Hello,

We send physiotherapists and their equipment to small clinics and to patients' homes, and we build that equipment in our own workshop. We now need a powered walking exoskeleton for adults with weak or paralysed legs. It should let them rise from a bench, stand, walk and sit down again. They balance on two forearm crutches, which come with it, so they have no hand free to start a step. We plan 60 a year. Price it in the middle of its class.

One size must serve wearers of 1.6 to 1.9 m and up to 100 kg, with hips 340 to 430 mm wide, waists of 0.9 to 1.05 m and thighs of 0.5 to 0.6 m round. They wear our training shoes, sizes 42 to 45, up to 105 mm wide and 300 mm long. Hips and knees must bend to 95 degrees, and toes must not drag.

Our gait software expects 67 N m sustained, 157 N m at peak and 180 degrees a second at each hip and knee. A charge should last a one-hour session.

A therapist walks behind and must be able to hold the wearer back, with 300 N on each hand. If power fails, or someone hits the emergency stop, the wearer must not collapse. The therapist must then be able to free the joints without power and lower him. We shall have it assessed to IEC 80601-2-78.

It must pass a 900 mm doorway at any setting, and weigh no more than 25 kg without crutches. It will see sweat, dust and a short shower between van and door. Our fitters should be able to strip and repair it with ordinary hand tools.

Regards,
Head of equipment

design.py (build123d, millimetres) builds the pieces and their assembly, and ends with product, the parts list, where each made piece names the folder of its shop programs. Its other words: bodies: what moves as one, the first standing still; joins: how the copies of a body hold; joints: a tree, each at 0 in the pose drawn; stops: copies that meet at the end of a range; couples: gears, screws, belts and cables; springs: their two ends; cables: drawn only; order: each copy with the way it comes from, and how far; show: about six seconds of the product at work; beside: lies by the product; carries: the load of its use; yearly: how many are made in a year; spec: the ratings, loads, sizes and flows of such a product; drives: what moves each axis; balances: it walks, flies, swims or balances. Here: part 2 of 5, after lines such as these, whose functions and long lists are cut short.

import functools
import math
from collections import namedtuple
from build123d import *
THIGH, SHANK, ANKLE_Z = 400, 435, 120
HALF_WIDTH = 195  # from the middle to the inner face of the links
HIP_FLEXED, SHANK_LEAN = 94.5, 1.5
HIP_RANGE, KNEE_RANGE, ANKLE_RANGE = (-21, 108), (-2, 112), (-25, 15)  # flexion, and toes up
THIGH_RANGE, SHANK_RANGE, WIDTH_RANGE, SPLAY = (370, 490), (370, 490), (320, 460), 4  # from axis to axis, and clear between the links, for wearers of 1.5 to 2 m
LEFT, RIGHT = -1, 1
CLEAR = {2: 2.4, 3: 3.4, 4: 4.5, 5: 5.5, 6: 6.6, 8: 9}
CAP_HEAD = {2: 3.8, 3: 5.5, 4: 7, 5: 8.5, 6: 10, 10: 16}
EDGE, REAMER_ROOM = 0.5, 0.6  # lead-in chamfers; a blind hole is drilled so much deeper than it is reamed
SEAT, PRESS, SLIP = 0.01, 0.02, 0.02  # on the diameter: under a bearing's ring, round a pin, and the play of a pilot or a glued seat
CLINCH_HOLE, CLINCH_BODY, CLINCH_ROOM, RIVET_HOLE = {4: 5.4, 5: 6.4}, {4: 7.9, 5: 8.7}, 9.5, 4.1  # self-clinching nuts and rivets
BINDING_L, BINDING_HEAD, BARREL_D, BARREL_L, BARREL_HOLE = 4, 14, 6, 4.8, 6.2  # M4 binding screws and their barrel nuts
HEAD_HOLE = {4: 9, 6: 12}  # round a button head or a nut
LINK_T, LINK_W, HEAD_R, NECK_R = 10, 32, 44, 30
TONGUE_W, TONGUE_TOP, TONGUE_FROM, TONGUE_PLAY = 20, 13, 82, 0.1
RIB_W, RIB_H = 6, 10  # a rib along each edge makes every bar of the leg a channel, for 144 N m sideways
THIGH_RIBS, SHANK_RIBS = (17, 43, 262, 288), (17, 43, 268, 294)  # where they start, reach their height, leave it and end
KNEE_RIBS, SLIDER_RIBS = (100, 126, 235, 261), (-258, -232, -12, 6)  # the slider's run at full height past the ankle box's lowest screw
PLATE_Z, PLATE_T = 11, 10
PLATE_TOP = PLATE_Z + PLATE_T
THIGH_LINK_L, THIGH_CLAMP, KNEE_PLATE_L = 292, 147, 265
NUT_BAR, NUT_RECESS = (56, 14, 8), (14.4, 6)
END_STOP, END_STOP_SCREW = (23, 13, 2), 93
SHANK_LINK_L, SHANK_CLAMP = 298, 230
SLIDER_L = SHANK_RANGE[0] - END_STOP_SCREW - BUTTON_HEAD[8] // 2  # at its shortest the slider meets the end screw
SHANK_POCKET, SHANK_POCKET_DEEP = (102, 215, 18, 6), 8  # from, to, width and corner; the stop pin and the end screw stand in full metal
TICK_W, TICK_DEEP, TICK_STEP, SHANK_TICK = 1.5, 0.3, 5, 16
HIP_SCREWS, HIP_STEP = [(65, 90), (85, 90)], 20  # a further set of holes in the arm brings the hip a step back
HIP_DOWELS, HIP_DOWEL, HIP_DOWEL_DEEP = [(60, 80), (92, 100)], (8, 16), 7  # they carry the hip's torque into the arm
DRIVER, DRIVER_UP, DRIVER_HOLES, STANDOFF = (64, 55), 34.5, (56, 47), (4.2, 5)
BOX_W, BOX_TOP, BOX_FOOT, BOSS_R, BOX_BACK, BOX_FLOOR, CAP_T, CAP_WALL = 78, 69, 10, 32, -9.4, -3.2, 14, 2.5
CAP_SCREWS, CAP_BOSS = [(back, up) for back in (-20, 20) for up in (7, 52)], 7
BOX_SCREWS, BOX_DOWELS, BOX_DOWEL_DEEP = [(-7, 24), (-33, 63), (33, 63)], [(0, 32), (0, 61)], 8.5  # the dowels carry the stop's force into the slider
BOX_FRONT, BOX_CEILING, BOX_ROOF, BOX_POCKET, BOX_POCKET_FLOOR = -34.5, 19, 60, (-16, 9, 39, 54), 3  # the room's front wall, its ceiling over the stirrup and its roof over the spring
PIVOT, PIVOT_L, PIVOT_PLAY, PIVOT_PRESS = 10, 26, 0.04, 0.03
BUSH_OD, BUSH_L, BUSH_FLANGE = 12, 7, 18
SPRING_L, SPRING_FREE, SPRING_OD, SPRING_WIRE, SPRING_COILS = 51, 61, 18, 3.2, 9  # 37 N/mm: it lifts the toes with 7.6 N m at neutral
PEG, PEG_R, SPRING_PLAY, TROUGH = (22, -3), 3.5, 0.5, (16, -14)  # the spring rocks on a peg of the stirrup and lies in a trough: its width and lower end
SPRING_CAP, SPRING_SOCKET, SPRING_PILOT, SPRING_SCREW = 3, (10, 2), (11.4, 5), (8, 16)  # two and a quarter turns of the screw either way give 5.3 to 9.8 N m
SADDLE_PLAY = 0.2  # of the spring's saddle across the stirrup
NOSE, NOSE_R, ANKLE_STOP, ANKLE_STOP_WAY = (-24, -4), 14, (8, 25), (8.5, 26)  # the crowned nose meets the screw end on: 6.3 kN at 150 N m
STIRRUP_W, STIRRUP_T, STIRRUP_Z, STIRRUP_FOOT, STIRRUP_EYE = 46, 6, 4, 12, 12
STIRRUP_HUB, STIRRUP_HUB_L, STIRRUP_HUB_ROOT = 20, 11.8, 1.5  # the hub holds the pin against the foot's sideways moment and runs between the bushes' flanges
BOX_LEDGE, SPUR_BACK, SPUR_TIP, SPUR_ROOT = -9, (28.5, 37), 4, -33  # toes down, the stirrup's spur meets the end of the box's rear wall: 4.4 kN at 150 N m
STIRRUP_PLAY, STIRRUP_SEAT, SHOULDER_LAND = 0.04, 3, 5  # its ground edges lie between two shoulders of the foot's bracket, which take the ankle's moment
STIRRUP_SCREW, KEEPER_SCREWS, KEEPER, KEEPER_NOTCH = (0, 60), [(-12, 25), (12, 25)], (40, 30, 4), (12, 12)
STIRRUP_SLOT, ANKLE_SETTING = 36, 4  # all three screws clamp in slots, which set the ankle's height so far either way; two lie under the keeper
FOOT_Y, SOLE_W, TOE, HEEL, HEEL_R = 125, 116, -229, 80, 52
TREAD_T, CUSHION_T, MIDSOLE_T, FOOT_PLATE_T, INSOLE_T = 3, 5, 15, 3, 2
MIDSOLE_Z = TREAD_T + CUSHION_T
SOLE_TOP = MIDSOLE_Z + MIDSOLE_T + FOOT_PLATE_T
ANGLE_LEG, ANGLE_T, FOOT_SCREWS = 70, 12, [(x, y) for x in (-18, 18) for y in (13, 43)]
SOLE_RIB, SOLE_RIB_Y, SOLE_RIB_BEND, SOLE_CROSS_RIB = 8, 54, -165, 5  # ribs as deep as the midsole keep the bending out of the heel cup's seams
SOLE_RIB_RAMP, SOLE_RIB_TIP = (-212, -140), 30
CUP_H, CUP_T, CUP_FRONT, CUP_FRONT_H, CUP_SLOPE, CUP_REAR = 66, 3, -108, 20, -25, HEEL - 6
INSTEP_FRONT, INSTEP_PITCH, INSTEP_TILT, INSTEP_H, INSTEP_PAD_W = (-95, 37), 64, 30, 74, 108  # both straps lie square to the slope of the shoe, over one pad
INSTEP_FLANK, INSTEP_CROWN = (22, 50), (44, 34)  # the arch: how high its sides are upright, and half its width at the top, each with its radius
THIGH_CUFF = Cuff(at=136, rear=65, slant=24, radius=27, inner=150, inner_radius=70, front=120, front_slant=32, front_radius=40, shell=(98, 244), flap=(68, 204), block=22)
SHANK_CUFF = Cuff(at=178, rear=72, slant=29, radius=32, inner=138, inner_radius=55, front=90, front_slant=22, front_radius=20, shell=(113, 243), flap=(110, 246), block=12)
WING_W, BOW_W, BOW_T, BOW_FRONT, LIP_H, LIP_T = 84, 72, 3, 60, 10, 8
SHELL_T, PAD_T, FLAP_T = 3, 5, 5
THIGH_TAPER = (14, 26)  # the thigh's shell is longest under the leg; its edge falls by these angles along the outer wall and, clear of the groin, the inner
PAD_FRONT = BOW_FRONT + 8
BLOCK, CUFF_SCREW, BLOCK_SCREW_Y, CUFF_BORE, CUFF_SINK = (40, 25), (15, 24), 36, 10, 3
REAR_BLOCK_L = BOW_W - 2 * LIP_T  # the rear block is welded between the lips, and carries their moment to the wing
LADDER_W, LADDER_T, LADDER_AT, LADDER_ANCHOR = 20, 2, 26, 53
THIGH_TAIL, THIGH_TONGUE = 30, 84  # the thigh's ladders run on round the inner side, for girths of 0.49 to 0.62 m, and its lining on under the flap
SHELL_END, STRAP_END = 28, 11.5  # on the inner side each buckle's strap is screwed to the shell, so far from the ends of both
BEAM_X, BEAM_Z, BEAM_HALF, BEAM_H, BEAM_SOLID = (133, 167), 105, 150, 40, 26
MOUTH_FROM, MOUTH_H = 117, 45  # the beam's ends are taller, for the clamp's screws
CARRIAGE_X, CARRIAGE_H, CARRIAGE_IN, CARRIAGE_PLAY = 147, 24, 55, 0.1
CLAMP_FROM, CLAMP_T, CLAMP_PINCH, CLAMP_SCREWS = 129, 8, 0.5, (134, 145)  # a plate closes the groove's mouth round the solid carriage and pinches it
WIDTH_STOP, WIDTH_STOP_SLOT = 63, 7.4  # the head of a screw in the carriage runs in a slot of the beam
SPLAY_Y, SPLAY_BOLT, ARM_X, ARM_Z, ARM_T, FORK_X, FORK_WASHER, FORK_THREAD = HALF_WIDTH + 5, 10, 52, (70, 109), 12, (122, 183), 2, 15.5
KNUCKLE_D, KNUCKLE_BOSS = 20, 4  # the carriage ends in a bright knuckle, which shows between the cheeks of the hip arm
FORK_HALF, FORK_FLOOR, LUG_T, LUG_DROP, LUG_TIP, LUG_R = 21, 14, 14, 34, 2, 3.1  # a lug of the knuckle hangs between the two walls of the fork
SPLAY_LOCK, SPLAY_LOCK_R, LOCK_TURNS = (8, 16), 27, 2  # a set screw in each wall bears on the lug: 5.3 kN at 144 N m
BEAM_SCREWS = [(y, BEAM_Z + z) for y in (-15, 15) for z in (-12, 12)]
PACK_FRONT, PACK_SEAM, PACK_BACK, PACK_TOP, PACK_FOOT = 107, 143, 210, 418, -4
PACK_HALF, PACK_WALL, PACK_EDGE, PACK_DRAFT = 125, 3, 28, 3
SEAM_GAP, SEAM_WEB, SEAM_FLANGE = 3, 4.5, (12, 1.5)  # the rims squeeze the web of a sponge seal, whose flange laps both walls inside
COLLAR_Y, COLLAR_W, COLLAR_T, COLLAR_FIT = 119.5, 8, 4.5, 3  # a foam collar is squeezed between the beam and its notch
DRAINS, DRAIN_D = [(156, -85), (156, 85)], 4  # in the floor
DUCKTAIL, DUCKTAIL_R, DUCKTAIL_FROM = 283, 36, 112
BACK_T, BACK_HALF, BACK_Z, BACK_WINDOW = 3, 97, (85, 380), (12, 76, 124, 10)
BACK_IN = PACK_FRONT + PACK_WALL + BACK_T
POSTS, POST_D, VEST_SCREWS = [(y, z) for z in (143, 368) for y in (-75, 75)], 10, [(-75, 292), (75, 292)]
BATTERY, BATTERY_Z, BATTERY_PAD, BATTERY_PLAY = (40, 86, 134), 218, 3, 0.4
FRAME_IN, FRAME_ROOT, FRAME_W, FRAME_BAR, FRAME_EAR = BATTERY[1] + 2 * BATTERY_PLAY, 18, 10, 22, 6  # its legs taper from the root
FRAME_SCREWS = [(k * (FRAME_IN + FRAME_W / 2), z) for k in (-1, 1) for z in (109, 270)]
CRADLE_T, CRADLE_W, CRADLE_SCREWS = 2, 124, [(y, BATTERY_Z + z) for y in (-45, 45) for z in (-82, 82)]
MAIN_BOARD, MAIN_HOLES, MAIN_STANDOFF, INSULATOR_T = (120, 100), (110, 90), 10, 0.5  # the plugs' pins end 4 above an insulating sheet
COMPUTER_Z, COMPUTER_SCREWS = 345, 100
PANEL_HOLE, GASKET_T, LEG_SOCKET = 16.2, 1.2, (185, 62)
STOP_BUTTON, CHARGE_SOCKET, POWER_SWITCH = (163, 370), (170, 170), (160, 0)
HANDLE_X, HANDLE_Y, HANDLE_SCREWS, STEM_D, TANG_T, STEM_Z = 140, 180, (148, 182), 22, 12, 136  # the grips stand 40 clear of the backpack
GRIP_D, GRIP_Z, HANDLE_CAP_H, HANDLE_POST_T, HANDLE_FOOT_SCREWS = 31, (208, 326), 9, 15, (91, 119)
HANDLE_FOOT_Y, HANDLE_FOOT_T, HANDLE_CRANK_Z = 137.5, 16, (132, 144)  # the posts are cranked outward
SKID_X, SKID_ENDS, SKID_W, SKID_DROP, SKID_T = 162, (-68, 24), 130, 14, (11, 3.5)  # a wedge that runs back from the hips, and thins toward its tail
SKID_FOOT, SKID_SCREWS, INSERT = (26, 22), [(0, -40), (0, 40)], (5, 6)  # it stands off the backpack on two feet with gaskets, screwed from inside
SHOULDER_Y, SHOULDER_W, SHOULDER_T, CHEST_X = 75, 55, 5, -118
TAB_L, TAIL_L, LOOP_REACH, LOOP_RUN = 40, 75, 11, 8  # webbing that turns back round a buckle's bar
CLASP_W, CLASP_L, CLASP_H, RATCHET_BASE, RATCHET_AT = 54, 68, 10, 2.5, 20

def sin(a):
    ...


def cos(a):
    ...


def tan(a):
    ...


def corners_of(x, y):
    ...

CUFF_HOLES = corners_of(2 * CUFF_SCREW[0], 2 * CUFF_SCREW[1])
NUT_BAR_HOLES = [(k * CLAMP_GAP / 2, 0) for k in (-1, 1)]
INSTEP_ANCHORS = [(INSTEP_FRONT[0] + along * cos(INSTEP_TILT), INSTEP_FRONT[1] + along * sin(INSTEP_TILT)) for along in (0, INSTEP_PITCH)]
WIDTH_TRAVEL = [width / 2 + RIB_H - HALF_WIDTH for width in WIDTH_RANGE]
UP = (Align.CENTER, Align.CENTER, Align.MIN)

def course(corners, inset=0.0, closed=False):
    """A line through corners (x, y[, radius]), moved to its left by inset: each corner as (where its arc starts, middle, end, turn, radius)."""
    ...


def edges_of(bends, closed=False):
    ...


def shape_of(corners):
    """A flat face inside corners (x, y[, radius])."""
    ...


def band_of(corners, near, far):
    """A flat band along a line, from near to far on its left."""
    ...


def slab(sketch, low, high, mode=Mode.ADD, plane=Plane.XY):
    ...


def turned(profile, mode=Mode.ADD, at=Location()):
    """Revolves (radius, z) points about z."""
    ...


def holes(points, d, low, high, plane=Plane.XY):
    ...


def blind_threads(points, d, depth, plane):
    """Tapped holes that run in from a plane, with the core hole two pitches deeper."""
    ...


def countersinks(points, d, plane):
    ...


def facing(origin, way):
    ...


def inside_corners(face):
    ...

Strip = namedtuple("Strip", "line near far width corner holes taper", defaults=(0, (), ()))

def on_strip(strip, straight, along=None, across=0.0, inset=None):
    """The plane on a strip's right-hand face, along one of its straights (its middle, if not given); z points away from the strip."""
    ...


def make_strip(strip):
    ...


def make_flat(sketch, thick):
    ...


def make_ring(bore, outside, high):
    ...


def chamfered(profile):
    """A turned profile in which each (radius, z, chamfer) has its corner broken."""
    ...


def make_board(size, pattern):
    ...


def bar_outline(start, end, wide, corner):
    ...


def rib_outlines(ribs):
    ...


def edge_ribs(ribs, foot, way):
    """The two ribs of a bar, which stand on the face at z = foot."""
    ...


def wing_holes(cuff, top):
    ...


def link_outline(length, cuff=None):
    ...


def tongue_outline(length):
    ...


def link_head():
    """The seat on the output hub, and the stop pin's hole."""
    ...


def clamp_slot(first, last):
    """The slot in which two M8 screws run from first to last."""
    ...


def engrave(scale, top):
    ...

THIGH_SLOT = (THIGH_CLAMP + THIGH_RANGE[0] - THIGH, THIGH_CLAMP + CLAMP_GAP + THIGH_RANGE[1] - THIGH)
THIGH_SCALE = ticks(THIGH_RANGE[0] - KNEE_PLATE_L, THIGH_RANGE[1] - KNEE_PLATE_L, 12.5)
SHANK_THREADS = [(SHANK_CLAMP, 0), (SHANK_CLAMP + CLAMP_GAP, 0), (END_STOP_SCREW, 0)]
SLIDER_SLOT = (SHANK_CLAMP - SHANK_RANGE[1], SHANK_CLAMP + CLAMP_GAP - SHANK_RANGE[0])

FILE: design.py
SHANK_SCALE = [(length - SLIDER_L, -SHANK_TICK / 2, SHANK_TICK / 2) for length in range(SHANK_RANGE[1], SHANK_RANGE[0], -TICK_STEP)]  # read at the slider's end
SLIDER_GROOVE_TO = SHANK_LINK_L - SHANK_RANGE[0] + 5


def nut_recess():
    return bar_outline(THIGH_SLOT[0] - 12, THIGH_LINK_L + 10, NUT_RECESS[0], 3.5)


def make_thigh_link():
    with BuildPart() as link:
        slab(link_outline(THIGH_LINK_L), 0, LINK_T)
        slab(tongue_outline(THIGH_LINK_L), LINK_T, TONGUE_TOP)
        edge_ribs(THIGH_RIBS, 0, -1)
        link_head()
        slab(clamp_slot(*THIGH_SLOT), 0, TONGUE_TOP, Mode.SUBTRACT)
        slab(nut_recess(), 0, NUT_RECESS[1], Mode.SUBTRACT)
        holes([(END_STOP_SCREW, 0)], 4, 0, TONGUE_TOP)
        engrave(THIGH_SCALE, LINK_T)
    return link.part


def make_nut_bar():
    with BuildPart() as bar:
        slab(bar_outline(-NUT_BAR[0] / 2, NUT_BAR[0] / 2, NUT_BAR[1], 3), 0, NUT_BAR[2])
        holes(NUT_BAR_HOLES, 8, 0, NUT_BAR[2])
    return bar.part


def make_end_stop():
    end = THIGH_RANGE[0] - KNEE_PLATE_L
    with BuildPart() as stop:
        slab(bar_outline(end - END_STOP[0], end, END_STOP[1], 5), 0, END_STOP[2])
        holes([(END_STOP_SCREW, 0)], CLEAR[4], 0, END_STOP[2])
    return stop.part


def make_shank_link():
    with BuildPart() as link:
        slab(link_outline(SHANK_LINK_L, SHANK_CUFF), 0, LINK_T)
        slab(tongue_outline(SHANK_LINK_L), LINK_T, TONGUE_TOP)
        edge_ribs(SHANK_RIBS, 0, -1)
        link_head()
        slab(bar_outline(*SHANK_POCKET), 0, SHANK_POCKET_DEEP, Mode.SUBTRACT)
        holes(SHANK_THREADS, 8, 0, TONGUE_TOP)
        wing_holes(SHANK_CUFF, LINK_T)
        engrave(SHANK_SCALE, TONGUE_TOP)
    return link.part


# ---- Ankle; x runs down the shank from the ankle axis ----
def ankle_side(points, hand):
    return [(-up, -hand * back, *r) for back, up, *r in points]


SLIDER_THREADS = list(dict.fromkeys(ankle_side(BOX_SCREWS, LEFT) + ankle_side(BOX_SCREWS, RIGHT)))  # for either leg
CAP_HOLES = ankle_side(CAP_SCREWS, LEFT)


def box_square():
    return shape_of([(-BOX_TOP, -BOX_W / 2, 6), (BOX_FOOT, -BOX_W / 2, 3), (BOX_FOOT, BOX_W / 2, 3), (-BOX_TOP, BOX_W / 2, 6)])


def box_outline(bar=False):
    with BuildSketch() as outline:
        add(box_square())
        Circle(BOSS_R)
        if bar:
            add(shape_of([(0, -LINK_W / 2), (0, LINK_W / 2), (-SLIDER_L, LINK_W / 2, 12), (-SLIDER_L, -LINK_W / 2, 12)]))
        fillet(inside_corners(outline.face()), 5.5)
    return outline.sketch


def slider_groove():
    return bar_outline(-SLIDER_L - 10, SLIDER_GROOVE_TO, TONGUE_W, 3.5)


TROUGH_R = SPRING_OD / 2 + 0.3


def spring_trough(hand):
    return shape_of(ankle_side([(PEG[0] + k * TROUGH[0] / 2, up, 3.1) for k, up in ((-1, TROUGH[1]), (1, TROUGH[1]), (1, BOX_ROOF), (-1, BOX_ROOF))], hand))


def make_shank_slider():
    with BuildPart() as slider:
        slab(box_outline(bar=True), PLATE_Z, PLATE_TOP)
        edge_ribs(SLIDER_RIBS, PLATE_TOP, 1)
        slab(slider_groove(), PLATE_Z, TONGUE_TOP, Mode.SUBTRACT)
        slab(clamp_slot(*SLIDER_SLOT), PLATE_Z, PLATE_TOP, Mode.SUBTRACT)
        for hand in (LEFT, RIGHT):
            slab(spring_trough(hand), PLATE_Z, STIRRUP_Z + TROUGH_R, Mode.SUBTRACT)
        holes([(0, 0)], BUSH_OD, PLATE_Z, PLATE_TOP)
        holes(SLIDER_THREADS, 5, PLATE_Z, PLATE_TOP)
        holes(CAP_HOLES, 3, PLATE_Z, PLATE_TOP)
        holes(ankle_side(BOX_DOWELS, LEFT), HIP_DOWEL[0] - PRESS, PLATE_Z, PLATE_TOP)
    return slider.part


def swung(points, toes_up):
    """Places on the stirrup, once the foot has turned so far."""
    return [(x * cos(toes_up) + y * sin(toes_up), y * cos(toes_up) - x * sin(toes_up), *r) for x, y, *r in points]


def box_room(hand):
    """The room for stirrup and spring, open below; the rear wall ends in the ledge that the stirrup's spur meets."""
    front, rear = (PEG[0] + k * (SPRING_OD / 2 + SPRING_PLAY) for k in (-1, 1))
    corner, below, behind = 3.1, -BOSS_R - 10, BOX_W / 2 + 10
    stop = [(rear, BOX_LEDGE), (behind, BOX_LEDGE), (behind, below)]
    return shape_of(ankle_side([(BOX_FRONT, below), (BOX_FRONT, BOX_CEILING, corner), (front, BOX_CEILING, 2), (front, BOX_ROOF, corner), (rear, BOX_ROOF, corner), *stop], hand))


def box_pocket(hand):
    front, rear, low, high = BOX_POCKET
    return shape_of(ankle_side([(back, up, 3.5) for back, up in ((front, low), (rear, low), (rear, high), (front, high))], hand))


def ankle_screw_seat(hand, back, up=BOX_TOP):
    """Both set screws of an ankle are turned from the top of its box."""
    return Plane((-up, -hand * back, STIRRUP_Z), x_dir=(0, 1, 0), z_dir=(-1, 0, 0))


def make_ankle_box(hand):
    with BuildPart() as box:
        slab(box_outline(), BOX_BACK, PLATE_Z)
        slab(box_room(hand), BOX_FLOOR, PLATE_Z, Mode.SUBTRACT)
        slab(box_pocket(hand), BOX_BACK + BOX_POCKET_FLOOR, PLATE_Z, Mode.SUBTRACT)
        slab(spring_trough(hand), STIRRUP_Z - TROUGH_R, BOX_FLOOR, Mode.SUBTRACT)
        holes([(0, 0)], BUSH_OD, BOX_BACK, BOX_FLOOR)
        holes(ankle_side(BOX_SCREWS, hand), CLEAR[5], BOX_BACK, PLATE_Z)
        holes(ankle_side(BOX_DOWELS, hand), HIP_DOWEL[0] - 0.2, PLATE_Z - BOX_DOWEL_DEEP - REAMER_ROOM, PLATE_Z)
        holes(ankle_side(BOX_DOWELS, hand), HIP_DOWEL[0] + SLIP, PLATE_Z - BOX_DOWEL_DEEP, PLATE_Z)
        holes([(0, 0)], ANKLE_STOP[0], BOX_CEILING - BOX_TOP, 0, ankle_screw_seat(hand, NOSE[0]))
        holes([(0, 0)], ANKLE_STOP_WAY[0], -ANKLE_STOP_WAY[1], 0, ankle_screw_seat(hand, NOSE[0]))
        holes([(0, 0)], SPRING_SCREW[0], BOX_ROOF - BOX_TOP, 0, ankle_screw_seat(hand, PEG[0]))
    return box.part


def make_left_ankle_box():
    return make_ankle_box(LEFT)


def make_right_ankle_box():
    return make_ankle_box(RIGHT)


def make_ankle_cap():
    with BuildPart() as cap:
        slab(box_outline(), 0, CAP_T / 2)
        with BuildSketch(Plane.XY.offset(CAP_T / 2)):
            add(bar_outline(-BOX_TOP, BOX_FOOT, BOX_W, 6))
        extrude(amount=CAP_T / 2)
        chamfer(cap.faces().sort_by(Axis.Z)[-1].edges(), 4)
        with BuildPart(mode=Mode.SUBTRACT) as hollow:
            slab(bar_outline(CAP_WALL - BOX_TOP, BOX_FOOT - CAP_WALL, BOX_W - 2 * CAP_WALL, 6 - CAP_WALL), 0, CAP_T - CAP_WALL)
            chamfer(hollow.faces().sort_by(Axis.Z)[-1].edges(), CAP_WALL)
        for rib in rib_outlines(SLIDER_RIBS):
            with Locations((-BOX_TOP, rib.center().Y, 0)):
                Box(4 * CAP_WALL, RIB_W + 0.8, RIB_H + 0.4, align=UP, mode=Mode.SUBTRACT)
        with Locations(*CAP_HOLES):
            Cylinder(CAP_BOSS / 2, CAP_T - CAP_WALL, align=UP)
        holes(CAP_HOLES, CLEAR[3], 0, CAP_T)
    return cap.part


def make_ankle_spring():
    return make_ring(SPRING_OD - 2 * SPRING_WIRE, SPRING_OD, SPRING_L)


SPRING_SEAT = PEG[1] + PEG_R + SPRING_CAP - SPRING_SOCKET[1]
SPRING_CAP_PROFILE = chamfered([
    (0, SPRING_SOCKET[1] - SPRING_CAP), (SPRING_SOCKET[0] / 2, SPRING_SOCKET[1] - SPRING_CAP), (SPRING_SOCKET[0] / 2, -SPRING_CAP), (SPRING_OD / 2, -SPRING_CAP),
    (SPRING_OD / 2, 0), (SPRING_PILOT[0] / 2, 0), (SPRING_PILOT[0] / 2, SPRING_PILOT[1], 1), (0, SPRING_PILOT[1])])


def make_spring_cap():  # its socket takes the set screw
    with BuildPart() as cap:
        turned(SPRING_CAP_PROFILE)
    return cap.part


def make_spring_saddle():  # its slot straddles the stirrup's peg, so that it rocks there and cannot turn
    with BuildPart() as saddle:
        turned([(0, -SPRING_CAP), *SPRING_CAP_PROFILE[3:]])
        with Locations((0, 0, -SPRING_CAP)):
            Box(2 * SPRING_OD, STIRRUP_T + SADDLE_PLAY, SPRING_SOCKET[1], align=UP, mode=Mode.SUBTRACT)
    return saddle.part


PIN_SEAT = [STIRRUP_Z - BOX_BACK + k * STIRRUP_HUB_L / 2 for k in (-1, 1)]
PIN_STEPS = [(PIVOT - PIVOT_PLAY, 0, PIN_SEAT[0]), (PIVOT + PIVOT_PRESS, *PIN_SEAT), (PIVOT - PIVOT_PLAY, PIN_SEAT[1], PIVOT_L)]  # it runs in the bushes and is pressed into the stirrup


def make_ankle_pin():
    corners = [(d / 2, z, EDGE) if z in (0, PIVOT_L) else (d / 2, z) for d, *ends in PIN_STEPS for z in ends]
    with BuildPart() as pin:
        turned(chamfered([(0, 0), *corners, (0, PIVOT_L)]))
    return pin.part


def stirrup_outline(stock=0.0):
    """x runs back and y up from the ankle axis; with stock, as it is cut for grinding. Nose and peg lie in the box."""
    half, crown, (x, y) = (STIRRUP_W - STIRRUP_PLAY) / 2 + stock, NOSE[1] + NOSE_R, PEG
    knuckle = NOSE[0] - NOSE_R * tan(15)
    nose = [(BOX_FRONT + 2, -2, 5), (BOX_FRONT + 2, crown - (knuckle - BOX_FRONT - 2) * tan(30), 2), (knuckle, crown, NOSE_R), (0, crown), (0, y - 4)]
    peg = [(x - PEG_R, y - 4, 2), (x - PEG_R, y + PEG_R, PEG_R), (x + PEG_R, y + PEG_R, PEG_R), (x + PEG_R, y - 4, 5)]
    spur = [(SPUR_BACK[0], BOX_LEDGE, 2), (SPUR_BACK[1], BOX_LEDGE, 1), (SPUR_BACK[1], BOX_LEDGE - SPUR_TIP, 3)]
    leg = [(half, SPUR_ROOT, 8), (half, STIRRUP_FOOT - ANKLE_Z, 3), (-half, STIRRUP_FOOT - ANKLE_Z, 3), (-half, -22, 8)]
    with BuildSketch() as outline:
        add(shape_of(swung(nose + peg, SHANK_LEAN) + swung(spur, -ANKLE_RANGE[0]) + leg))
        Circle(STIRRUP_EYE)
        fillet(inside_corners(outline.face()), 3)
    return outline.sketch


def stirrup_slots():
    with BuildSketch(mode=Mode.PRIVATE) as slots:
        with Locations((STIRRUP_SCREW[0], STIRRUP_SCREW[1] - ANKLE_Z)):
            SlotOverall(STIRRUP_SLOT, CLEAR[6], rotation=90)
        with Locations(*[(x, z - ANKLE_Z) for x, z in KEEPER_SCREWS]):
            SlotCenterToCenter(2 * ANKLE_SETTING, CLEAR[6], rotation=90)
    return slots.faces()


STIRRUP_HUB_Z = [(STIRRUP_T + k * STIRRUP_HUB_L) / 2 for k in (-1, 1)]


def make_stirrup():
    with BuildPart() as stirrup:
        with BuildSketch():
            add(stirrup_outline())
            add(stirrup_slots(), mode=Mode.SUBTRACT)
        extrude(amount=STIRRUP_T)
        with Locations((0, 0, STIRRUP_T / 2)):
            Cylinder(STIRRUP_HUB / 2, STIRRUP_HUB_L)
        fillet(stirrup.edges(Select.NEW), STIRRUP_HUB_ROOT)
        holes([(0, 0)], PIVOT, *STIRRUP_HUB_Z)
    return stirrup.part


def make_keeper():
    with BuildPart() as keeper:
        with BuildSketch():
            with Locations((0, 3 + KEEPER[1] / 2)):
                RectangleRounded(*KEEPER[:2], 3)
            with Locations((0, 3 + KEEPER[1])):
                RectangleRounded(KEEPER_NOTCH[0], 2 * KEEPER_NOTCH[1], 3, mode=Mode.SUBTRACT)
        extrude(amount=KEEPER[2])
        holes(KEEPER_SCREWS, CLEAR[6], 0, KEEPER[2])
    return keeper.part


# ---- Foot ----
ANGLE_Y = HALF_WIDTH + STIRRUP_Z - STIRRUP_T / 2 + STIRRUP_SEAT - FOOT_Y  # the bracket's outer face, from the middle of the foot
ANGLE_L = STIRRUP_W + 2 * SHOULDER_LAND
SOLE_PAD_X, SOLE_PAD_T = ANGLE_L / 2 + 0.5, MIDSOLE_T - ANGLE_T  # the plate is thicker where it lies on the bracket


def sole_outline(inset=0, heel=HEEL):
    half = SOLE_W / 2 - inset
    return shape_of([(TOE + inset, -half, half - 3), (heel - inset, -half, HEEL_R - inset), (heel - inset, half, HEEL_R - inset), (TOE + inset, half, half - 3)])


def make_tread():
    return make_flat(sole_outline(), TREAD_T)


def make_cushion():
    return make_flat(sole_outline(), CUSHION_T)


def sole_ribs(room=0.0):
    """The foot plate's ribs, which close in toward the toe, and the pad behind them."""
    toe, outer, inner, pad = SOLE_RIB_RAMP[0] - room, SOLE_RIB_Y + room, SOLE_RIB_Y - SOLE_RIB - room, SOLE_PAD_X + room
    half = [(pad, outer), (SOLE_RIB_BEND, outer, 30), (toe, SOLE_RIB_TIP + room), (toe, SOLE_RIB_TIP - SOLE_RIB - room), (SOLE_RIB_BEND, inner, 30), (-pad - SOLE_CROSS_RIB, inner, 7.5)]
    return shape_of(half + [(x, -y, *r) for x, y, *r in half[::-1]])


def make_midsole():
    with BuildPart() as sole:
        slab(sole_outline(), 0, MIDSOLE_T)
        slab(sole_ribs(0.5), 0, MIDSOLE_T, Mode.SUBTRACT)
        Box(2 * SOLE_PAD_X + 1, SOLE_W, MIDSOLE_T, align=(Align.CENTER, Align.MIN, Align.MIN), mode=Mode.SUBTRACT)
    return sole.part


FOOT_PLATE_HOLES = [(x, k * y) for x, y in FOOT_SCREWS for k in (-1, 1)]  # for either foot


def make_foot_plate():
    rib = shape_of([(SOLE_RIB_RAMP[0], 0), (SOLE_RIB_RAMP[1], -MIDSOLE_T), (-SOLE_PAD_X, -MIDSOLE_T), (-SOLE_PAD_X, -SOLE_PAD_T), (SOLE_PAD_X, -SOLE_PAD_T), (SOLE_PAD_X, 0)])
    with BuildPart() as plate:
        slab(sole_ribs(), -MIDSOLE_T, 0)
        slab(rib, -SOLE_W, SOLE_W, Mode.INTERSECT, Plane.XZ)
        slab(sole_outline(), 0, FOOT_PLATE_T)
        holes(FOOT_PLATE_HOLES, CLEAR[6], -SOLE_PAD_T, FOOT_PLATE_T)
        countersinks(FOOT_PLATE_HOLES, 6, Plane.XY.offset(FOOT_PLATE_T))
    return plate.part


def make_insole():
    return make_flat(sole_outline(CUP_T + 4, CUP_REAR), INSOLE_T)


SOLE_THREADS = [(x, ANGLE_Y - y) for x, y in FOOT_SCREWS]
STIRRUP_THREADS = [(x, z - MIDSOLE_Z) for x, z in (STIRRUP_SCREW, *KEEPER_SCREWS)]


def make_foot_bracket():
    """A length of angle with a seat for the stirrup; its outer corner lies on the x axis, and y runs toward the foot."""
    with BuildPart() as bracket:
        with BuildSketch(Plane.YZ):
            Rectangle(ANGLE_LEG, ANGLE_T, align=Align.MIN)
            Rectangle(ANGLE_T, ANGLE_LEG, align=Align.MIN)
        extrude(amount=ANGLE_L / 2, both=True)
        Box(STIRRUP_W, 2 * STIRRUP_SEAT, ANGLE_LEG, align=UP, mode=Mode.SUBTRACT)
        holes(SOLE_THREADS, 6, 0, ANGLE_T)
        holes(STIRRUP_THREADS, 6, -ANGLE_T, 0, Plane.XZ)
    return bracket.part


HEEL_CUP = Strip([(CUP_FRONT, -SOLE_W / 2), (CUP_REAR, -SOLE_W / 2, HEEL_R), (CUP_REAR, SOLE_W / 2, HEEL_R), (CUP_FRONT, SOLE_W / 2)], 0, CUP_T, CUP_H, 0,
                 [(straight, way * (x - CUP_FRONT), z - SOLE_TOP - CUP_H / 2, CLINCH_HOLE[5]) for straight, way in ((0, 1), (2, -1)) for x, z in INSTEP_ANCHORS])


def make_heel_cup():
    with BuildPart() as cup:
        add(make_strip(HEEL_CUP))
        slope = shape_of([(CUP_FRONT, CUP_FRONT_H - CUP_H / 2), (CUP_SLOPE, CUP_H / 2), (CUP_FRONT, CUP_H / 2)])
        slab(slope, -SOLE_W, SOLE_W, Mode.SUBTRACT, Plane.XZ)
    return cup.part


# The instep's arch: x runs outward and y up from the strap's two screws.
FLAP_IN = RATCHET_BASE + LADDER_T  # a flap lies under the buckle and its strap
INSTEP_IN, INSTEP_TAIL = -SOLE_W / 2 - FLAP_IN, -44
INSTEP_OUTER = [(SOLE_W / 2, *INSTEP_FLANK), (INSTEP_CROWN[0], INSTEP_H, INSTEP_CROWN[1])]
INSTEP_INNER = [(-x - FLAP_IN, y, r) for x, y, r in INSTEP_OUTER[::-1]]
INSTEP_FLAP = Strip([INSTEP_OUTER[0][:2], INSTEP_OUTER[1], INSTEP_INNER[0], INSTEP_INNER[1][:2]], FLAP_IN, FLAP_IN + FLAP_T, INSTEP_PAD_W, 22)  # padding only
INSTEP_SEAT = on_strip(INSTEP_FLAP, 1, inset=0)
INSTEP_STRAP = Strip([(INSTEP_SEAT.origin.X + STRAP_END, INSTEP_H), *INSTEP_INNER, (INSTEP_IN, -9)], RATCHET_BASE, FLAP_IN, LADDER_W, 4, [(0, STRAP_END, 0, BARREL_HOLE), (2, -9, 0, CLEAR[5])])
INSTEP_LADDER = Strip([(SOLE_W / 2, -9), *INSTEP_OUTER, (INSTEP_TAIL, INSTEP_H)], -LADDER_T, 0, LADDER_W, 4, [(0, 9, 0, CLEAR[5])])


def make_instep_flap():
    return make_strip(INSTEP_FLAP)


# ---- Cuffs ----
def cuff_rear(cuff):
    return [(cuff.slant - cuff.rear, 0, cuff.radius), (-cuff.rear, -cuff.slant, cuff.radius)]


def shell_screws(front, middle):
    """Where binding screws hold a shell in its bow: in the outer wall, on the slant and at the rear."""
    return [(0, front, middle, BARREL_HOLE), (1, None, middle, BARREL_HOLE), (2, 14, middle, BARREL_HOLE)]


def cuff_holes(front, middle, size):
    """The holes for the four clinch nuts, and for the binding screws."""
    return [(0, front - y, middle + x, size) for x, y in CUFF_HOLES] + shell_screws(front, middle)


def bow_of(cuff):
    line = [(BOW_FRONT, 0), *cuff_rear(cuff), (-cuff.rear, cuff.inner_radius - cuff.inner)]
    return Strip(line, 0, BOW_T, BOW_W, 0, cuff_holes(BOW_FRONT, 0, CLINCH_HOLE[5]) + [(0, BOW_FRONT - LADDER_ANCHOR, k * LADDER_AT, BARREL_HOLE) for k in (-1, 1)])


def lip_outline(cuff):
    return band_of([(-20, 0), *bow_of(cuff).line[1:]], -LIP_H, 0)


def thigh_taper(line, hand):
    """The cuts of the edge toward the hip; without a hand there are none."""
    ends = [end for bend in course(line) for end in (bend[0], bend[2])][1:-1]
    return [-hand * round((end.X + THIGH_CUFF.rear) * tan(THIGH_TAPER[end.Y < 1 - THIGH_CUFF.inner]), 1) for end in ends] if hand else ()


def shell_of(cuff, hand=None):
    """The thigh has a left and a right shell; the shank's serves either leg."""
    line = [(38, 0), *cuff_rear(cuff), (-cuff.rear, -cuff.inner, cuff.inner_radius), (SHELL_END, -cuff.inner)]
    middle = hand * (sum(cuff.shell) / 2 - cuff.at) if hand else 0
    anchors = [(3, -STRAP_END, middle + k * LADDER_AT, BARREL_HOLE) for k in (-1, 1)]
    return Strip(line, BOW_T, BOW_T + SHELL_T, cuff.shell[1] - cuff.shell[0], 10, cuff_holes(38, middle, CLINCH_ROOM) + anchors, thigh_taper(line, hand))


def cuff_shoulder(cuff):
    return [(cuff.front, -cuff.front_slant, cuff.front_radius), (cuff.front - cuff.front_slant, 0, cuff.front_radius)]


def pad_of(cuff, layer, hand=None):
    """The foam (0) and the lining over it (1); both run unbroken over every nut and screw."""
    shell = shell_of(cuff)
    front = [(cuff.front, -THIGH_TONGUE), *cuff_shoulder(cuff)] if layer and cuff == THIGH_CUFF else [(PAD_FRONT, 0)]
    line = [*front, *shell.line[1:]]
    return Strip(line, shell.far + layer * PAD_T, shell.far + (layer + 1) * PAD_T, shell.width, 16, (), thigh_taper(line, hand))


def cuff_front(cuff, start):
    inner = BOW_T - FLAP_IN - cuff.inner
    return [(start, inner), (cuff.front, inner, cuff.inner_radius - 4)]


def flap_of(cuff):
    """Padding only: the straps over it carry the leg."""
    slant, reach = cuff.front_slant - FLAP_IN / cos(45), 0.65 * cuff.front_slant
    line = [*cuff_front(cuff, SHELL_END + 2), (cuff.front, -slant, cuff.front_radius + FLAP_IN), (cuff.front - reach, reach - slant)]
    return Strip(line, FLAP_IN, FLAP_IN + FLAP_T, cuff.flap[1] - cuff.flap[0], 10)


def ladder_of(cuff):
    tail = cuff_front(cuff, THIGH_TAIL) if cuff == THIGH_CUFF else [(cuff.front, cuff.inner_radius - cuff.inner - 12)]
    return Strip([*tail, *cuff_shoulder(cuff), (WING_W / 2 + 0.5, 0)], -LADDER_T, 0, LADDER_W, 4, [(len(tail) + 1, WING_W / 2 + 0.5 - LADDER_ANCHOR, 0, BARREL_HOLE)])


def ratchet_seat(cuff):
    ladder = ladder_of(cuff)
    seat = on_strip(ladder, len(ladder.line) - 4, -RATCHET_AT, inset=0)
    return Plane(seat.origin, -seat.x_dir, seat.z_dir)


def buckle_strap_of(cuff):
    line = [*cuff_front(cuff, SHELL_END - 2 * STRAP_END), (cuff.front, ratchet_seat(cuff).origin.Y + STRAP_END)]
    return Strip(line, RATCHET_BASE, FLAP_IN, LADDER_W, 4, [(0, STRAP_END, 0, BARREL_HOLE), (1, -STRAP_END, 0, BARREL_HOLE)])


def make_thigh_bow():
    return make_strip(bow_of(THIGH_CUFF))


def make_shank_bow():
    return make_strip(bow_of(SHANK_CUFF))


def make_thigh_lip():
    return make_flat(lip_outline(THIGH_CUFF), LIP_T)


def make_shank_lip():
    return make_flat(lip_outline(SHANK_CUFF), LIP_T)


def make_left_thigh_shell():
    return make_strip(shell_of(THIGH_CUFF, LEFT))


def make_right_thigh_shell():
    return make_strip(shell_of(THIGH_CUFF, RIGHT))


def make_shank_shell():
    return make_strip(shell_of(SHANK_CUFF))


def make_left_thigh_pad():
    return make_strip(pad_of(THIGH_CUFF, 0, LEFT))

def make_right_thigh_pad():
    return make_strip(pad_of(THIGH_CUFF, 0, RIGHT))


def make_left_thigh_lining():
    return make_strip(pad_of(THIGH_CUFF, 1, LEFT))


def make_right_thigh_lining():
    return make_strip(pad_of(THIGH_CUFF, 1, RIGHT))


def make_shank_pad():
    return make_strip(pad_of(SHANK_CUFF, 0))


def make_shank_lining():
    return make_strip(pad_of(SHANK_CUFF, 1))


def make_thigh_flap():
    return make_strip(flap_of(THIGH_CUFF))


def make_shank_flap():
    return make_strip(flap_of(SHANK_CUFF))


BLOCK_HOLES, BLOCK_WINDOW = [(k * CUFF_SCREW[0], CUFF_SCREW[1]) for k in (-1, 1)], (0, 25, 12)


def block_outline(corner, length):
    return Pos(0, (WING_W - BLOCK[1]) / 2) * bar_outline(-length / 2, length / 2, BLOCK[1], corner)


def make_block(cuff, corner, length=BLOCK[0]):
    """Two blocks stand a bow off its wings, clear of the link's ribs."""
    with BuildPart() as block:
        slab(block_outline(corner, length), 0, cuff.block)
        holes(BLOCK_HOLES, CLEAR[5], 0, cuff.block)
        holes([BLOCK_WINDOW[:2]], BLOCK_WINDOW[2], 0, cuff.block)
        holes([(0, BLOCK_SCREW_Y)], 5, 0, cuff.block)
    return block.part


def make_deep_cuff_block():
    return make_block(THIGH_CUFF, 0)


def make_cuff_block():
    return make_block(SHANK_CUFF, 4)


def make_thigh_rear_block():
    return make_block(THIGH_CUFF, 0, REAR_BLOCK_L)


def make_shank_rear_block():
    return make_block(SHANK_CUFF, 0, REAR_BLOCK_L)


# ---- Pelvis. Beam and carriage lie in the frame of the trunk's back: x across, y up, z back ----
HANDLE_THREADS, HANDLE_THREAD = [(k * HANDLE_FOOT_Y, z) for k in (-1, 1) for z in HANDLE_FOOT_SCREWS], 10.5
BEAM_POCKET, BEAM_POCKET_DEEP, BEAM_HOLLOW, BEAM_THREAD = (33, 114, 26), 9, (40, 24, 14), 14
CLAMP_HOLES, CLAMP_THREAD = [(y, k * (MOUTH_H + CARRIAGE_H) / 4) for y in CLAMP_SCREWS for k in (-1, 1)], 13.5
CLAMP_THREADS = [(k * y, BEAM_Z + z) for k in (-1, 1) for y, z in CLAMP_HOLES]


def beam_grooves():
    return [Pos(0, BEAM_Z) * bar_outline(*sorted((k * BEAM_SOLID, k * (BEAM_HALF + 10))), CARRIAGE_H + CARRIAGE_PLAY, 5.5) for k in (-1, 1)]


def beam_pockets():
    return [Pos(0, BEAM_Z) * bar_outline(*sorted((k * BEAM_POCKET[0], k * BEAM_POCKET[1])), BEAM_POCKET[2], 5.5) for k in (-1, 1)]


def beam_hollow():
    return Pos(0, BEAM_Z) * bar_outline(-BEAM_HOLLOW[0] / 2, BEAM_HOLLOW[0] / 2, BEAM_HOLLOW[1], 5.5)


def width_slots():
    """A stop screw's head meets a slot's ends at the narrowest and the widest hip."""
    with BuildSketch() as slots:
        with Locations(*[(k * (WIDTH_STOP + sum(WIDTH_TRAVEL) / 2), BEAM_Z) for k in (-1, 1)]):
            SlotOverall(WIDTH_TRAVEL[1] - WIDTH_TRAVEL[0] + CAP_HEAD[4], WIDTH_STOP_SLOT)
    return slots.faces()


def make_pelvic_beam():
    with BuildPart() as beam:
        with Locations((0, BEAM_Z, BEAM_X[0])):
            Box(2 * BEAM_HALF, MOUTH_H, BEAM_X[1] - BEAM_X[0], align=UP)
        for k in (-1, 1):
            slab(Pos(0, BEAM_Z + k * BEAM_H) * bar_outline(-MOUTH_FROM, MOUTH_FROM, BEAM_H, FORK_R), *BEAM_X, Mode.SUBTRACT)
        slab(beam_hollow(), BEAM_X[1] - BEAM_HOLLOW[2], BEAM_X[1], Mode.SUBTRACT)
        for groove, pocket, slot in zip(beam_grooves(), beam_pockets(), width_slots()):
            slab(groove, CARRIAGE_X, BEAM_X[1], Mode.SUBTRACT)
            slab(pocket, BEAM_X[0], BEAM_X[0] + BEAM_POCKET_DEEP, Mode.SUBTRACT)
            slab(slot, BEAM_X[0], CARRIAGE_X, Mode.SUBTRACT)
        with Locations(*[(k * BEAM_HALF, BEAM_Z, BEAM_X[1]) for k in (-1, 1)]):  # the lips stay short of the clamp plate
            Box(2 * (BEAM_HALF - CLAMP_FROM + 1), MOUTH_H, 2 * CLAMP_PINCH, mode=Mode.SUBTRACT)
        front = Plane((0, 0, BEAM_X[0]), x_dir=(-1, 0, 0), z_dir=(0, 0, -1))
        blind_threads(BEAM_SCREWS, 6, BEAM_THREAD, front)
        blind_threads(HANDLE_THREADS, 5, HANDLE_THREAD, front)
        blind_threads(CLAMP_THREADS, 5, CLAMP_THREAD, Plane.XY.offset(BEAM_X[1] - CLAMP_PINCH))
    return beam.part


def make_clamp_plate():
    with BuildPart() as plate:
        slab(bar_outline(CLAMP_FROM, BEAM_HALF, MOUTH_H, 3), 0, CLAMP_T)
        holes(CLAMP_HOLES, CLEAR[5], 0, CLAMP_T)
    return plate.part


def make_beam_collar():
    deep = BEAM_X[1] - BEAM_X[0]
    with BuildPart() as collar:
        with BuildSketch():
            RectangleRounded(deep + 2 * COLLAR_T, MOUTH_H + 2 * COLLAR_T, 1)
            Rectangle(deep, MOUTH_H, mode=Mode.SUBTRACT)
        extrude(amount=COLLAR_W)
    return collar.part


FRAME_T = BEAM_X[0] - BACK_IN


def frame_outline():
    low, high, (y, z) = BEAM_Z - BEAM_H / 2, BEAM_Z + BEAM_H / 2, VEST_SCREWS[1]
    leg = [(BEAM_SOLID, low, 5), (BEAM_SOLID, high - FRAME_BAR, 6), (FRAME_IN + FRAME_ROOT, high - FRAME_BAR, 10), (FRAME_IN + FRAME_ROOT, high + 10, 50), (FRAME_IN + FRAME_W, z + FRAME_EAR, 5)]
    half = leg + [(y - FRAME_EAR, z + FRAME_EAR, 3), (y - FRAME_EAR, z - FRAME_EAR, 3), (FRAME_IN, z - FRAME_EAR, 6), (FRAME_IN, high, 6)]
    return shape_of(half + [(-y, z, r) for y, z, r in half[::-1]])


def make_back_frame():  # it takes both hips' torque from the beam up to the vest
    with BuildPart() as frame:
        slab(frame_outline(), 0, FRAME_T)
        holes(BEAM_SCREWS, CLEAR[6], 0, FRAME_T)
        holes(FRAME_SCREWS + VEST_SCREWS, 4, 0, FRAME_T)
    return frame.part


CARRIAGE_T = BEAM_X[1] - CARRIAGE_X
FORK_GAP, FORK_R = (CARRIAGE_X - KNUCKLE_BOSS - FORK_WASHER, BEAM_X[1] + KNUCKLE_BOSS + FORK_WASHER), 1.5
FORK_IN = (LUG_T / 2 - LUG_TIP) * cos(SPLAY) + (LUG_DROP - LUG_TIP) * sin(SPLAY) + LUG_TIP  # the lug meets a wall at either end of the splay


def carriage_outline():
    half, lug = CARRIAGE_H / 2, LUG_T / 2
    end = [(-lug, -half, LUG_R), (-lug, -LUG_DROP, LUG_TIP), (lug, -LUG_DROP, LUG_TIP), (lug, -half, 6), (half, -half / 2, 6), (half, half, half)]
    return shape_of([(CARRIAGE_IN, -half, 2), *((SPLAY_Y + x, *rest) for x, *rest in end), (CARRIAGE_IN, half, 2)])


def make_carriage():
    with BuildPart() as carriage:
        slab(carriage_outline(), 0, CARRIAGE_T)
        with Locations((SPLAY_Y, 0, CARRIAGE_T / 2)):
            Cylinder(KNUCKLE_D / 2, CARRIAGE_T + 2 * KNUCKLE_BOSS)
            Hole(SPLAY_BOLT / 2 + 0.1)
        holes([(WIDTH_STOP, 0)], 4, 0, CARRIAGE_T)
    return carriage.part


def lock_seat(way, out=FORK_HALF):
    return facing((sum(FORK_GAP) / 2, BEAM_Z - SPLAY_LOCK_R, way * out), (0, 0, way))


def fork_well():
    return bar_outline(*FORK_GAP, 2 * FORK_IN, 5.5)


def arm_outline():
    top = BEAM_Z + CARRIAGE_H / 2
    return shape_of([(ARM_X, ARM_Z[0], 6), (FORK_X[1], ARM_Z[0], 8), (FORK_X[1], top, 2), (FORK_X[0], top, 2), (FORK_X[0], ARM_Z[1], 5.5), (ARM_X, ARM_Z[1], 6)])


ARM_THREADS = [*HIP_SCREWS, (HIP_SCREWS[1][0] + HIP_STEP, HIP_SCREWS[1][1])]
ARM_DOWELS = [(x + step, up) for step in (0, HIP_STEP) for x, up in HIP_DOWELS]


def make_hip_arm():
    """x runs back and y up; the arm is the same on both sides."""
    with BuildPart() as arm:
        slab(arm_outline(), -FORK_HALF, FORK_HALF)
        slab(Pos(0, BEAM_Z + FORK_FLOOR) * bar_outline(*FORK_GAP, 4 * FORK_FLOOR, FORK_R), -CARRIAGE_H, CARRIAGE_H, Mode.SUBTRACT)
        slab(fork_well(), -BEAM_Z, 0, Mode.SUBTRACT, Plane.XZ)
        for k in (-1, 1):
            with Locations((FORK_X[0], 0, k * (ARM_T + CARRIAGE_H) / 2)):
                Box(FORK_X[0], 300, CARRIAGE_H, align=(Align.MAX, Align.CENTER, Align.CENTER), mode=Mode.SUBTRACT)
            with Locations((FORK_X[1], BEAM_Z - FORK_FLOOR, k * CARRIAGE_H)):  # the cheeks are as wide as the knuckle
                Box(FORK_X[1], BEAM_Z, CARRIAGE_H, align=(Align.CENTER, Align.MIN, Align.CENTER), mode=Mode.SUBTRACT)
        holes([(0, 0)], SPLAY_LOCK[0], -2 * FORK_HALF, 0, lock_seat(1))
        holes(ARM_THREADS, 8, -ARM_T / 2, ARM_T / 2)
        holes(ARM_DOWELS, HIP_DOWEL[0] + SLIP, -ARM_T / 2, ARM_T / 2)
        blind_threads([(BEAM_Z, 0)], SPLAY_BOLT, FORK_THREAD, Plane.YZ.offset(FORK_GAP[0]))
        holes([(BEAM_Z, 0)], SPLAY_BOLT + 0.2, FORK_GAP[1], FORK_X[1], Plane.YZ)
    return arm.part


# ---- Helper's handles ----
HANDLE_FOOT_X = BEAM_X[0] - HANDLE_FOOT_T
POST_IN, POST_OUT = HANDLE_FOOT_Y - HANDLE_POST_T / 2, HANDLE_Y - TANG_T / 2


def handle_post_outline():
    low, web, top, throat = BEAM_Z - BEAM_H / 2, HANDLE_CRANK_Z[1], HANDLE_SCREWS[1] + 14, 6.5
    step = BEAM_Z + MOUTH_H / 2 + throat
    return shape_of([(HANDLE_FOOT_X, low, 2), (BEAM_X[0], low), (BEAM_X[0], step, throat), (HANDLE_X + 15, step, 4), (HANDLE_X + 15, top, 8), (HANDLE_X - 10, top, 8), (HANDLE_FOOT_X, web, 20)])


def make_handle_post(hand):
    """x runs back, y up, and z to the wearer's left from his middle."""
    foot, head = (HANDLE_CRANK_Z[0] - 100, HANDLE_CRANK_Z[0], POST_IN + HANDLE_POST_T + 20), (HANDLE_CRANK_Z[1], HANDLE_CRANK_Z[1] + 100, POST_OUT - HANDLE_POST_T - 20)
    with BuildPart() as post:
        slab(handle_post_outline(), *sorted((-hand * POST_IN, -hand * POST_OUT)))
        for low, high, out in (foot, head):
            slab(Pos(0, -hand * out) * bar_outline(low, high, 40, FORK_R), 0, PACK_BACK, Mode.SUBTRACT, Plane.YZ)
        holes([(HANDLE_X, z) for z in HANDLE_SCREWS], 5, -POST_OUT, POST_OUT)
        holes([(z, -hand * HANDLE_FOOT_Y) for z in HANDLE_FOOT_SCREWS], CLEAR[5], HANDLE_FOOT_X, BEAM_X[0], Plane.YZ)
    return post.part


def make_left_handle_post():
    return make_handle_post(LEFT)


def make_right_handle_post():
    return make_handle_post(RIGHT)


TANG_TOP, STEM_THREAD = HANDLE_SCREWS[1] + 16, 13
STEM_PROFILE = chamfered([(0, STEM_Z), (STEM_D / 2, STEM_Z, 1), (STEM_D / 2, GRIP_Z[1], 1), (0, GRIP_Z[1])])
HANDLE_CAP_PROFILE = chamfered([(CLEAR[5] / 2, 0), (GRIP_D / 2, 0), (GRIP_D / 2, HANDLE_CAP_H, 1), (CLEAR[5] / 2, HANDLE_CAP_H)])


def make_handle_stem():
    with BuildPart() as stem:
        turned(STEM_PROFILE)
        with Locations(*[(0, k * (TANG_T + STEM_D) / 2, STEM_Z) for k in (-1, 1)]):
            Box(STEM_D, STEM_D, TANG_TOP - STEM_Z, align=UP, mode=Mode.SUBTRACT)
        holes([(0, z) for z in HANDLE_SCREWS], CLEAR[5], -STEM_D, STEM_D, Plane.XZ)
        blind_threads([(0, 0)], 5, STEM_THREAD, Plane.XY.offset(GRIP_Z[1]))
    return stem.part


def make_handle_cap():
    with BuildPart() as cap:
        turned(HANDLE_CAP_PROFILE)
    return cap.part


# ---- Backpack ----
def pack_line(way):
    """The side view of one half, from below the seam round to above it for the rear, and from above to below for the front; it runs on past the seam."""
    def leaning(x, z, k):
        return x, z + k * way * (x - PACK_SEAM) * tan(PACK_DRAFT)
    start, end = leaning(PACK_SEAM - way * 15, PACK_FOOT, 1), leaning(PACK_SEAM - way * 15, PACK_TOP, -1)
    if way > 0:
        return [start, (*leaning(DUCKTAIL, PACK_FOOT, 1), DUCKTAIL_R), (PACK_BACK, DUCKTAIL_FROM, 30), (*leaning(PACK_BACK, PACK_TOP, -1), 36), end]
    return [end, (*leaning(PACK_FRONT, PACK_TOP, -1), 32), (*leaning(PACK_FRONT, PACK_FOOT, 1), 32), start]


def pack_side(hand, x=PACK_SEAM, z=0.0, way=1):
    """The outer face of a half's side wall."""
    return Plane((x, hand * (PACK_HALF - way * (x - PACK_SEAM) * tan(PACK_DRAFT)), z), x_dir=(0, 0, 1), z_dir=(way * sin(PACK_DRAFT), hand * cos(PACK_DRAFT), 0))


@functools.cache
def pack_body(way, wall=0.0):
    """The rear (1) or front (-1) half as one body, or with wall the room inside it."""
    bends = course(pack_line(way), wall)
    with BuildPart() as body:
        slab(Face(Wire([*edges_of(bends), Edge.make_line(bends[-1][0], bends[0][0])])), -PACK_HALF - 5, PACK_HALF + 5, plane=Plane.XZ)
        for hand in (LEFT, RIGHT):
            split(bisect_by=pack_side(hand, way=way).offset(-wall), keep=Keep.BOTTOM)
        flanks = body.faces().sort_by(Axis.Y)
        fillet([e for face in (flanks[0], flanks[-1]) for e in face.edges() if way * (e.center().X - bends[0][0].X) > 1], PACK_EDGE - wall)
    return body.part


def pack_half(way):
    add(pack_body(way))
    add(pack_body(way, PACK_WALL), mode=Mode.SUBTRACT)
    split(bisect_by=Plane.YZ.offset(PACK_SEAM + way * SEAM_GAP / 2), keep=Keep.TOP if way > 0 else Keep.BOTTOM)
    with Locations((sum(BEAM_X) / 2, 0, BEAM_Z)):  # the beam passes through both halves
        Box(BEAM_X[1] - BEAM_X[0] + 2 * COLLAR_FIT, 3 * PACK_HALF, MOUTH_H + 2 * COLLAR_FIT, mode=Mode.SUBTRACT)


def pack_roof(x, y):
    return Plane((x, y, PACK_TOP - (x - PACK_SEAM) * tan(PACK_DRAFT)), x_dir=(0, 1, 0), z_dir=(sin(PACK_DRAFT), 0, cos(PACK_DRAFT)))


def pack_floor(x, y):
    return Plane((x, y, PACK_FOOT + (x - PACK_SEAM) * tan(PACK_DRAFT)), x_dir=(cos(PACK_DRAFT), 0, sin(PACK_DRAFT)), z_dir=(sin(PACK_DRAFT), 0, -cos(PACK_DRAFT)))


def make_seam_seal(way):
    """A length of T section, laid round the seam above (1) or below (-1) the beam."""
    with BuildPart() as seal:
        for inset, wide in ((0.2, SEAM_WEB), (PACK_WALL + 0.1, SEAM_FLANGE[0])):
            with BuildSketch(Plane.YZ.offset(PACK_SEAM)):
                with Locations((0, (PACK_TOP + PACK_FOOT) / 2)):
                    for edge, mode in ((inset, Mode.ADD), (PACK_WALL + 0.1 + SEAM_FLANGE[1], Mode.SUBTRACT)):
                        RectangleRounded(2 * (PACK_HALF - edge), PACK_TOP - PACK_FOOT - 2 * edge, PACK_EDGE - edge, mode=mode)
            extrude(amount=wide / 2, both=True)
        split(bisect_by=Plane.XY.offset(BEAM_Z + way * (MOUTH_H / 2 + COLLAR_T)), keep=Keep.TOP if way > 0 else Keep.BOTTOM)
    return seal.part


PANEL_SEATS = [pack_side(LEFT, *LEG_SOCKET), pack_side(RIGHT, *LEG_SOCKET), pack_side(RIGHT, *STOP_BUTTON), pack_roof(*POWER_SWITCH), pack_side(RIGHT, *CHARGE_SOCKET)]
LIFTER_X = 160
COMPUTER_HOLES = [(k * COMPUTER_SCREWS / 2, COMPUTER_Z) for k in (-1, 1)]
FRONT_HOLES = [(POSTS + VEST_SCREWS, CLEAR[4]), (FRAME_SCREWS + CRADLE_SCREWS + COMPUTER_HOLES, HEAD_HOLE[4]), (BEAM_SCREWS, HEAD_HOLE[6])]


def make_pack_front():
    with BuildPart() as shell:
        pack_half(-1)
        for points, size in FRONT_HOLES:
            holes(points, size, PACK_FRONT, PACK_FRONT + PACK_WALL, Plane.YZ)
    return shell.part


def make_pack_rear():
    with BuildPart() as shell:
        pack_half(1)
        holes(POSTS, CLEAR[4], PACK_BACK - PACK_WALL, PACK_BACK, Plane.YZ)
        for seat in PANEL_SEATS:
            holes([(0, 0)], PANEL_HOLE, -PACK_WALL - 1, 1, seat)
        for hand in (LEFT, RIGHT):
            holes([(0, 0)], RIVET_HOLE, -PACK_WALL - 1, 1, pack_roof(LIFTER_X, hand * SHOULDER_Y))
        for drain in DRAINS:
            holes([(0, 0)], DRAIN_D, -PACK_WALL - 1, 1, pack_floor(*drain))
        holes(SKID_SCREWS, CLEAR[4], -PACK_WALL - 1, 1, pack_floor(SKID_X, 0))
    return shell.part


def make_skid():
    """x runs back, and z down from the backpack's floor."""
    side = shape_of([*((x, SKID_DROP - thick) for x, thick in zip(SKID_ENDS, SKID_T)), *((x, SKID_DROP) for x in SKID_ENDS[::-1])])
    with BuildPart() as skid:
        slab(bar_outline(*SKID_ENDS, SKID_W, 20), 0, SKID_DROP)
        slab(side, -SKID_W, SKID_W, Mode.INTERSECT, Plane.XZ)
        chamfer(skid.faces().sort_by(Axis.Z)[-1].edges(), 1)
        for screw in SKID_SCREWS:
            slab(Pos(*screw) * bar_outline(-SKID_FOOT[0] / 2, SKID_FOOT[0] / 2, SKID_FOOT[1], 8), GASKET_T, SKID_DROP - 1)
        holes(SKID_SCREWS, INSERT[0], 0, GASKET_T + INSERT[1] + 2)
    return skid.part


CRADLE_TOP = BACK_IN + BATTERY[0] + BATTERY_PAD - 1 + CRADLE_T  # the pad is squeezed by 1
CRADLE_END = BATTERY[2] / 2 + BATTERY_PLAY + CRADLE_T
BATTERY_Y = (BATTERY[1] + BATTERY_PLAY) / 2
CRADLE = Strip([(BACK_IN + CRADLE_T, -90), (BACK_IN + CRADLE_T, -CRADLE_END, CRADLE_T), (CRADLE_TOP, -CRADLE_END, 2 * CRADLE_T),
                (CRADLE_TOP, CRADLE_END, 2 * CRADLE_T), (BACK_IN + CRADLE_T, CRADLE_END, CRADLE_T), (BACK_IN + CRADLE_T, 90)], 0, CRADLE_T, CRADLE_W, 3,
               [(0, 90 + z - BATTERY_Z, y, CLEAR[4]) if z < BATTERY_Z else (4, z - BATTERY_Z - 90, y, CLEAR[4]) for y, z in CRADLE_SCREWS]
               + [(2, CRADLE_END - 2 * CRADLE_T + z, y, STANDOFF[0]) for y, z in corners_of(*MAIN_HOLES)] + [(2, None, 0, 80)] + [(3, None, k * BATTERY_Y, 14) for k in (-1, 1)])
POST_L, POST_THREAD = PACK_BACK - PACK_WALL - BACK_IN, 12
POST_PROFILE = chamfered([(0, 0), (POST_D / 2, 0, EDGE), (POST_D / 2, POST_L, EDGE), (0, POST_L)])


def make_back_plate():
    with BuildPart() as plate:
        with BuildSketch():
            with Locations((0, sum(BACK_Z) / 2)):
                RectangleRounded(2 * BACK_HALF, BACK_Z[1] - BACK_Z[0], 8)
            for turn in (0, 180):
                add(Pos(0, BATTERY_Z) * Rot(0, 0, turn) * bar_outline(*BACK_WINDOW), mode=Mode.SUBTRACT)
        extrude(amount=BACK_T)
        holes(POSTS + FRAME_SCREWS + VEST_SCREWS, CLEAR[4], 0, BACK_T)
        holes(BEAM_SCREWS, CLEAR[6], 0, BACK_T)
        holes(CRADLE_SCREWS + COMPUTER_HOLES, CLINCH_HOLE[4], 0, BACK_T)
    return plate.part


def make_battery_cradle():
    return make_strip(CRADLE)


def make_battery_pad():
    return make_flat(bar_outline(-CRADLE_W / 2, CRADLE_W / 2, BATTERY[2] - 10, 5), BATTERY_PAD)


def make_board_insulator():
    with BuildPart() as sheet:
        slab(bar_outline(-CRADLE_W / 2, CRADLE_W / 2, MAIN_BOARD[1] + 8, 3), 0, INSULATOR_T)
        holes(corners_of(*MAIN_HOLES), STANDOFF[0] + 0.8, 0, INSULATOR_T)
    return sheet.part


def make_pack_post():
    with BuildPart() as post:
        turned(POST_PROFILE)
        for z, way in ((0, -1), (POST_L, 1)):
            blind_threads([(0, 0)], 4, POST_THREAD, facing((0, 0, z), (0, 0, way)))
    return post.part


def make_main_board():
    return make_board(MAIN_BOARD, MAIN_HOLES)


# ---- Harness ----
def beside(corners, inset):
    """The corners of a line that runs so far to the left of this one."""
    sharp = course([corner[:2] for corner in corners], inset)
    return [(at[0].X, at[0].Y, bend[4]) if bend[4] else (at[0].X, at[0].Y) for at, bend in zip(sharp, course(corners, inset))]


def both_sides(left, right):
    """One line from two halves that each run from the middle of the back to the front."""
    return [(x, -y, *r) for x, y, *r in left[::-1]] + right


def turned_back(place, thick, bar, tail=None):
    """The middle line of webbing that comes up through a slot, turns back over the bar and lies down on itself."""
    top, laid = 1.5 * thick + bar, 1.5 * thick + 0.2
    corners = [(0, thick / 2, 1.5 * thick), (0, top, 1.5 * thick), (LOOP_REACH, top, 2 * thick), (LOOP_REACH + LOOP_RUN, laid, 2 * thick)] + ([(tail, laid)] if tail else [])
    return [(*place(along, high), *r) for along, high, *r in corners]
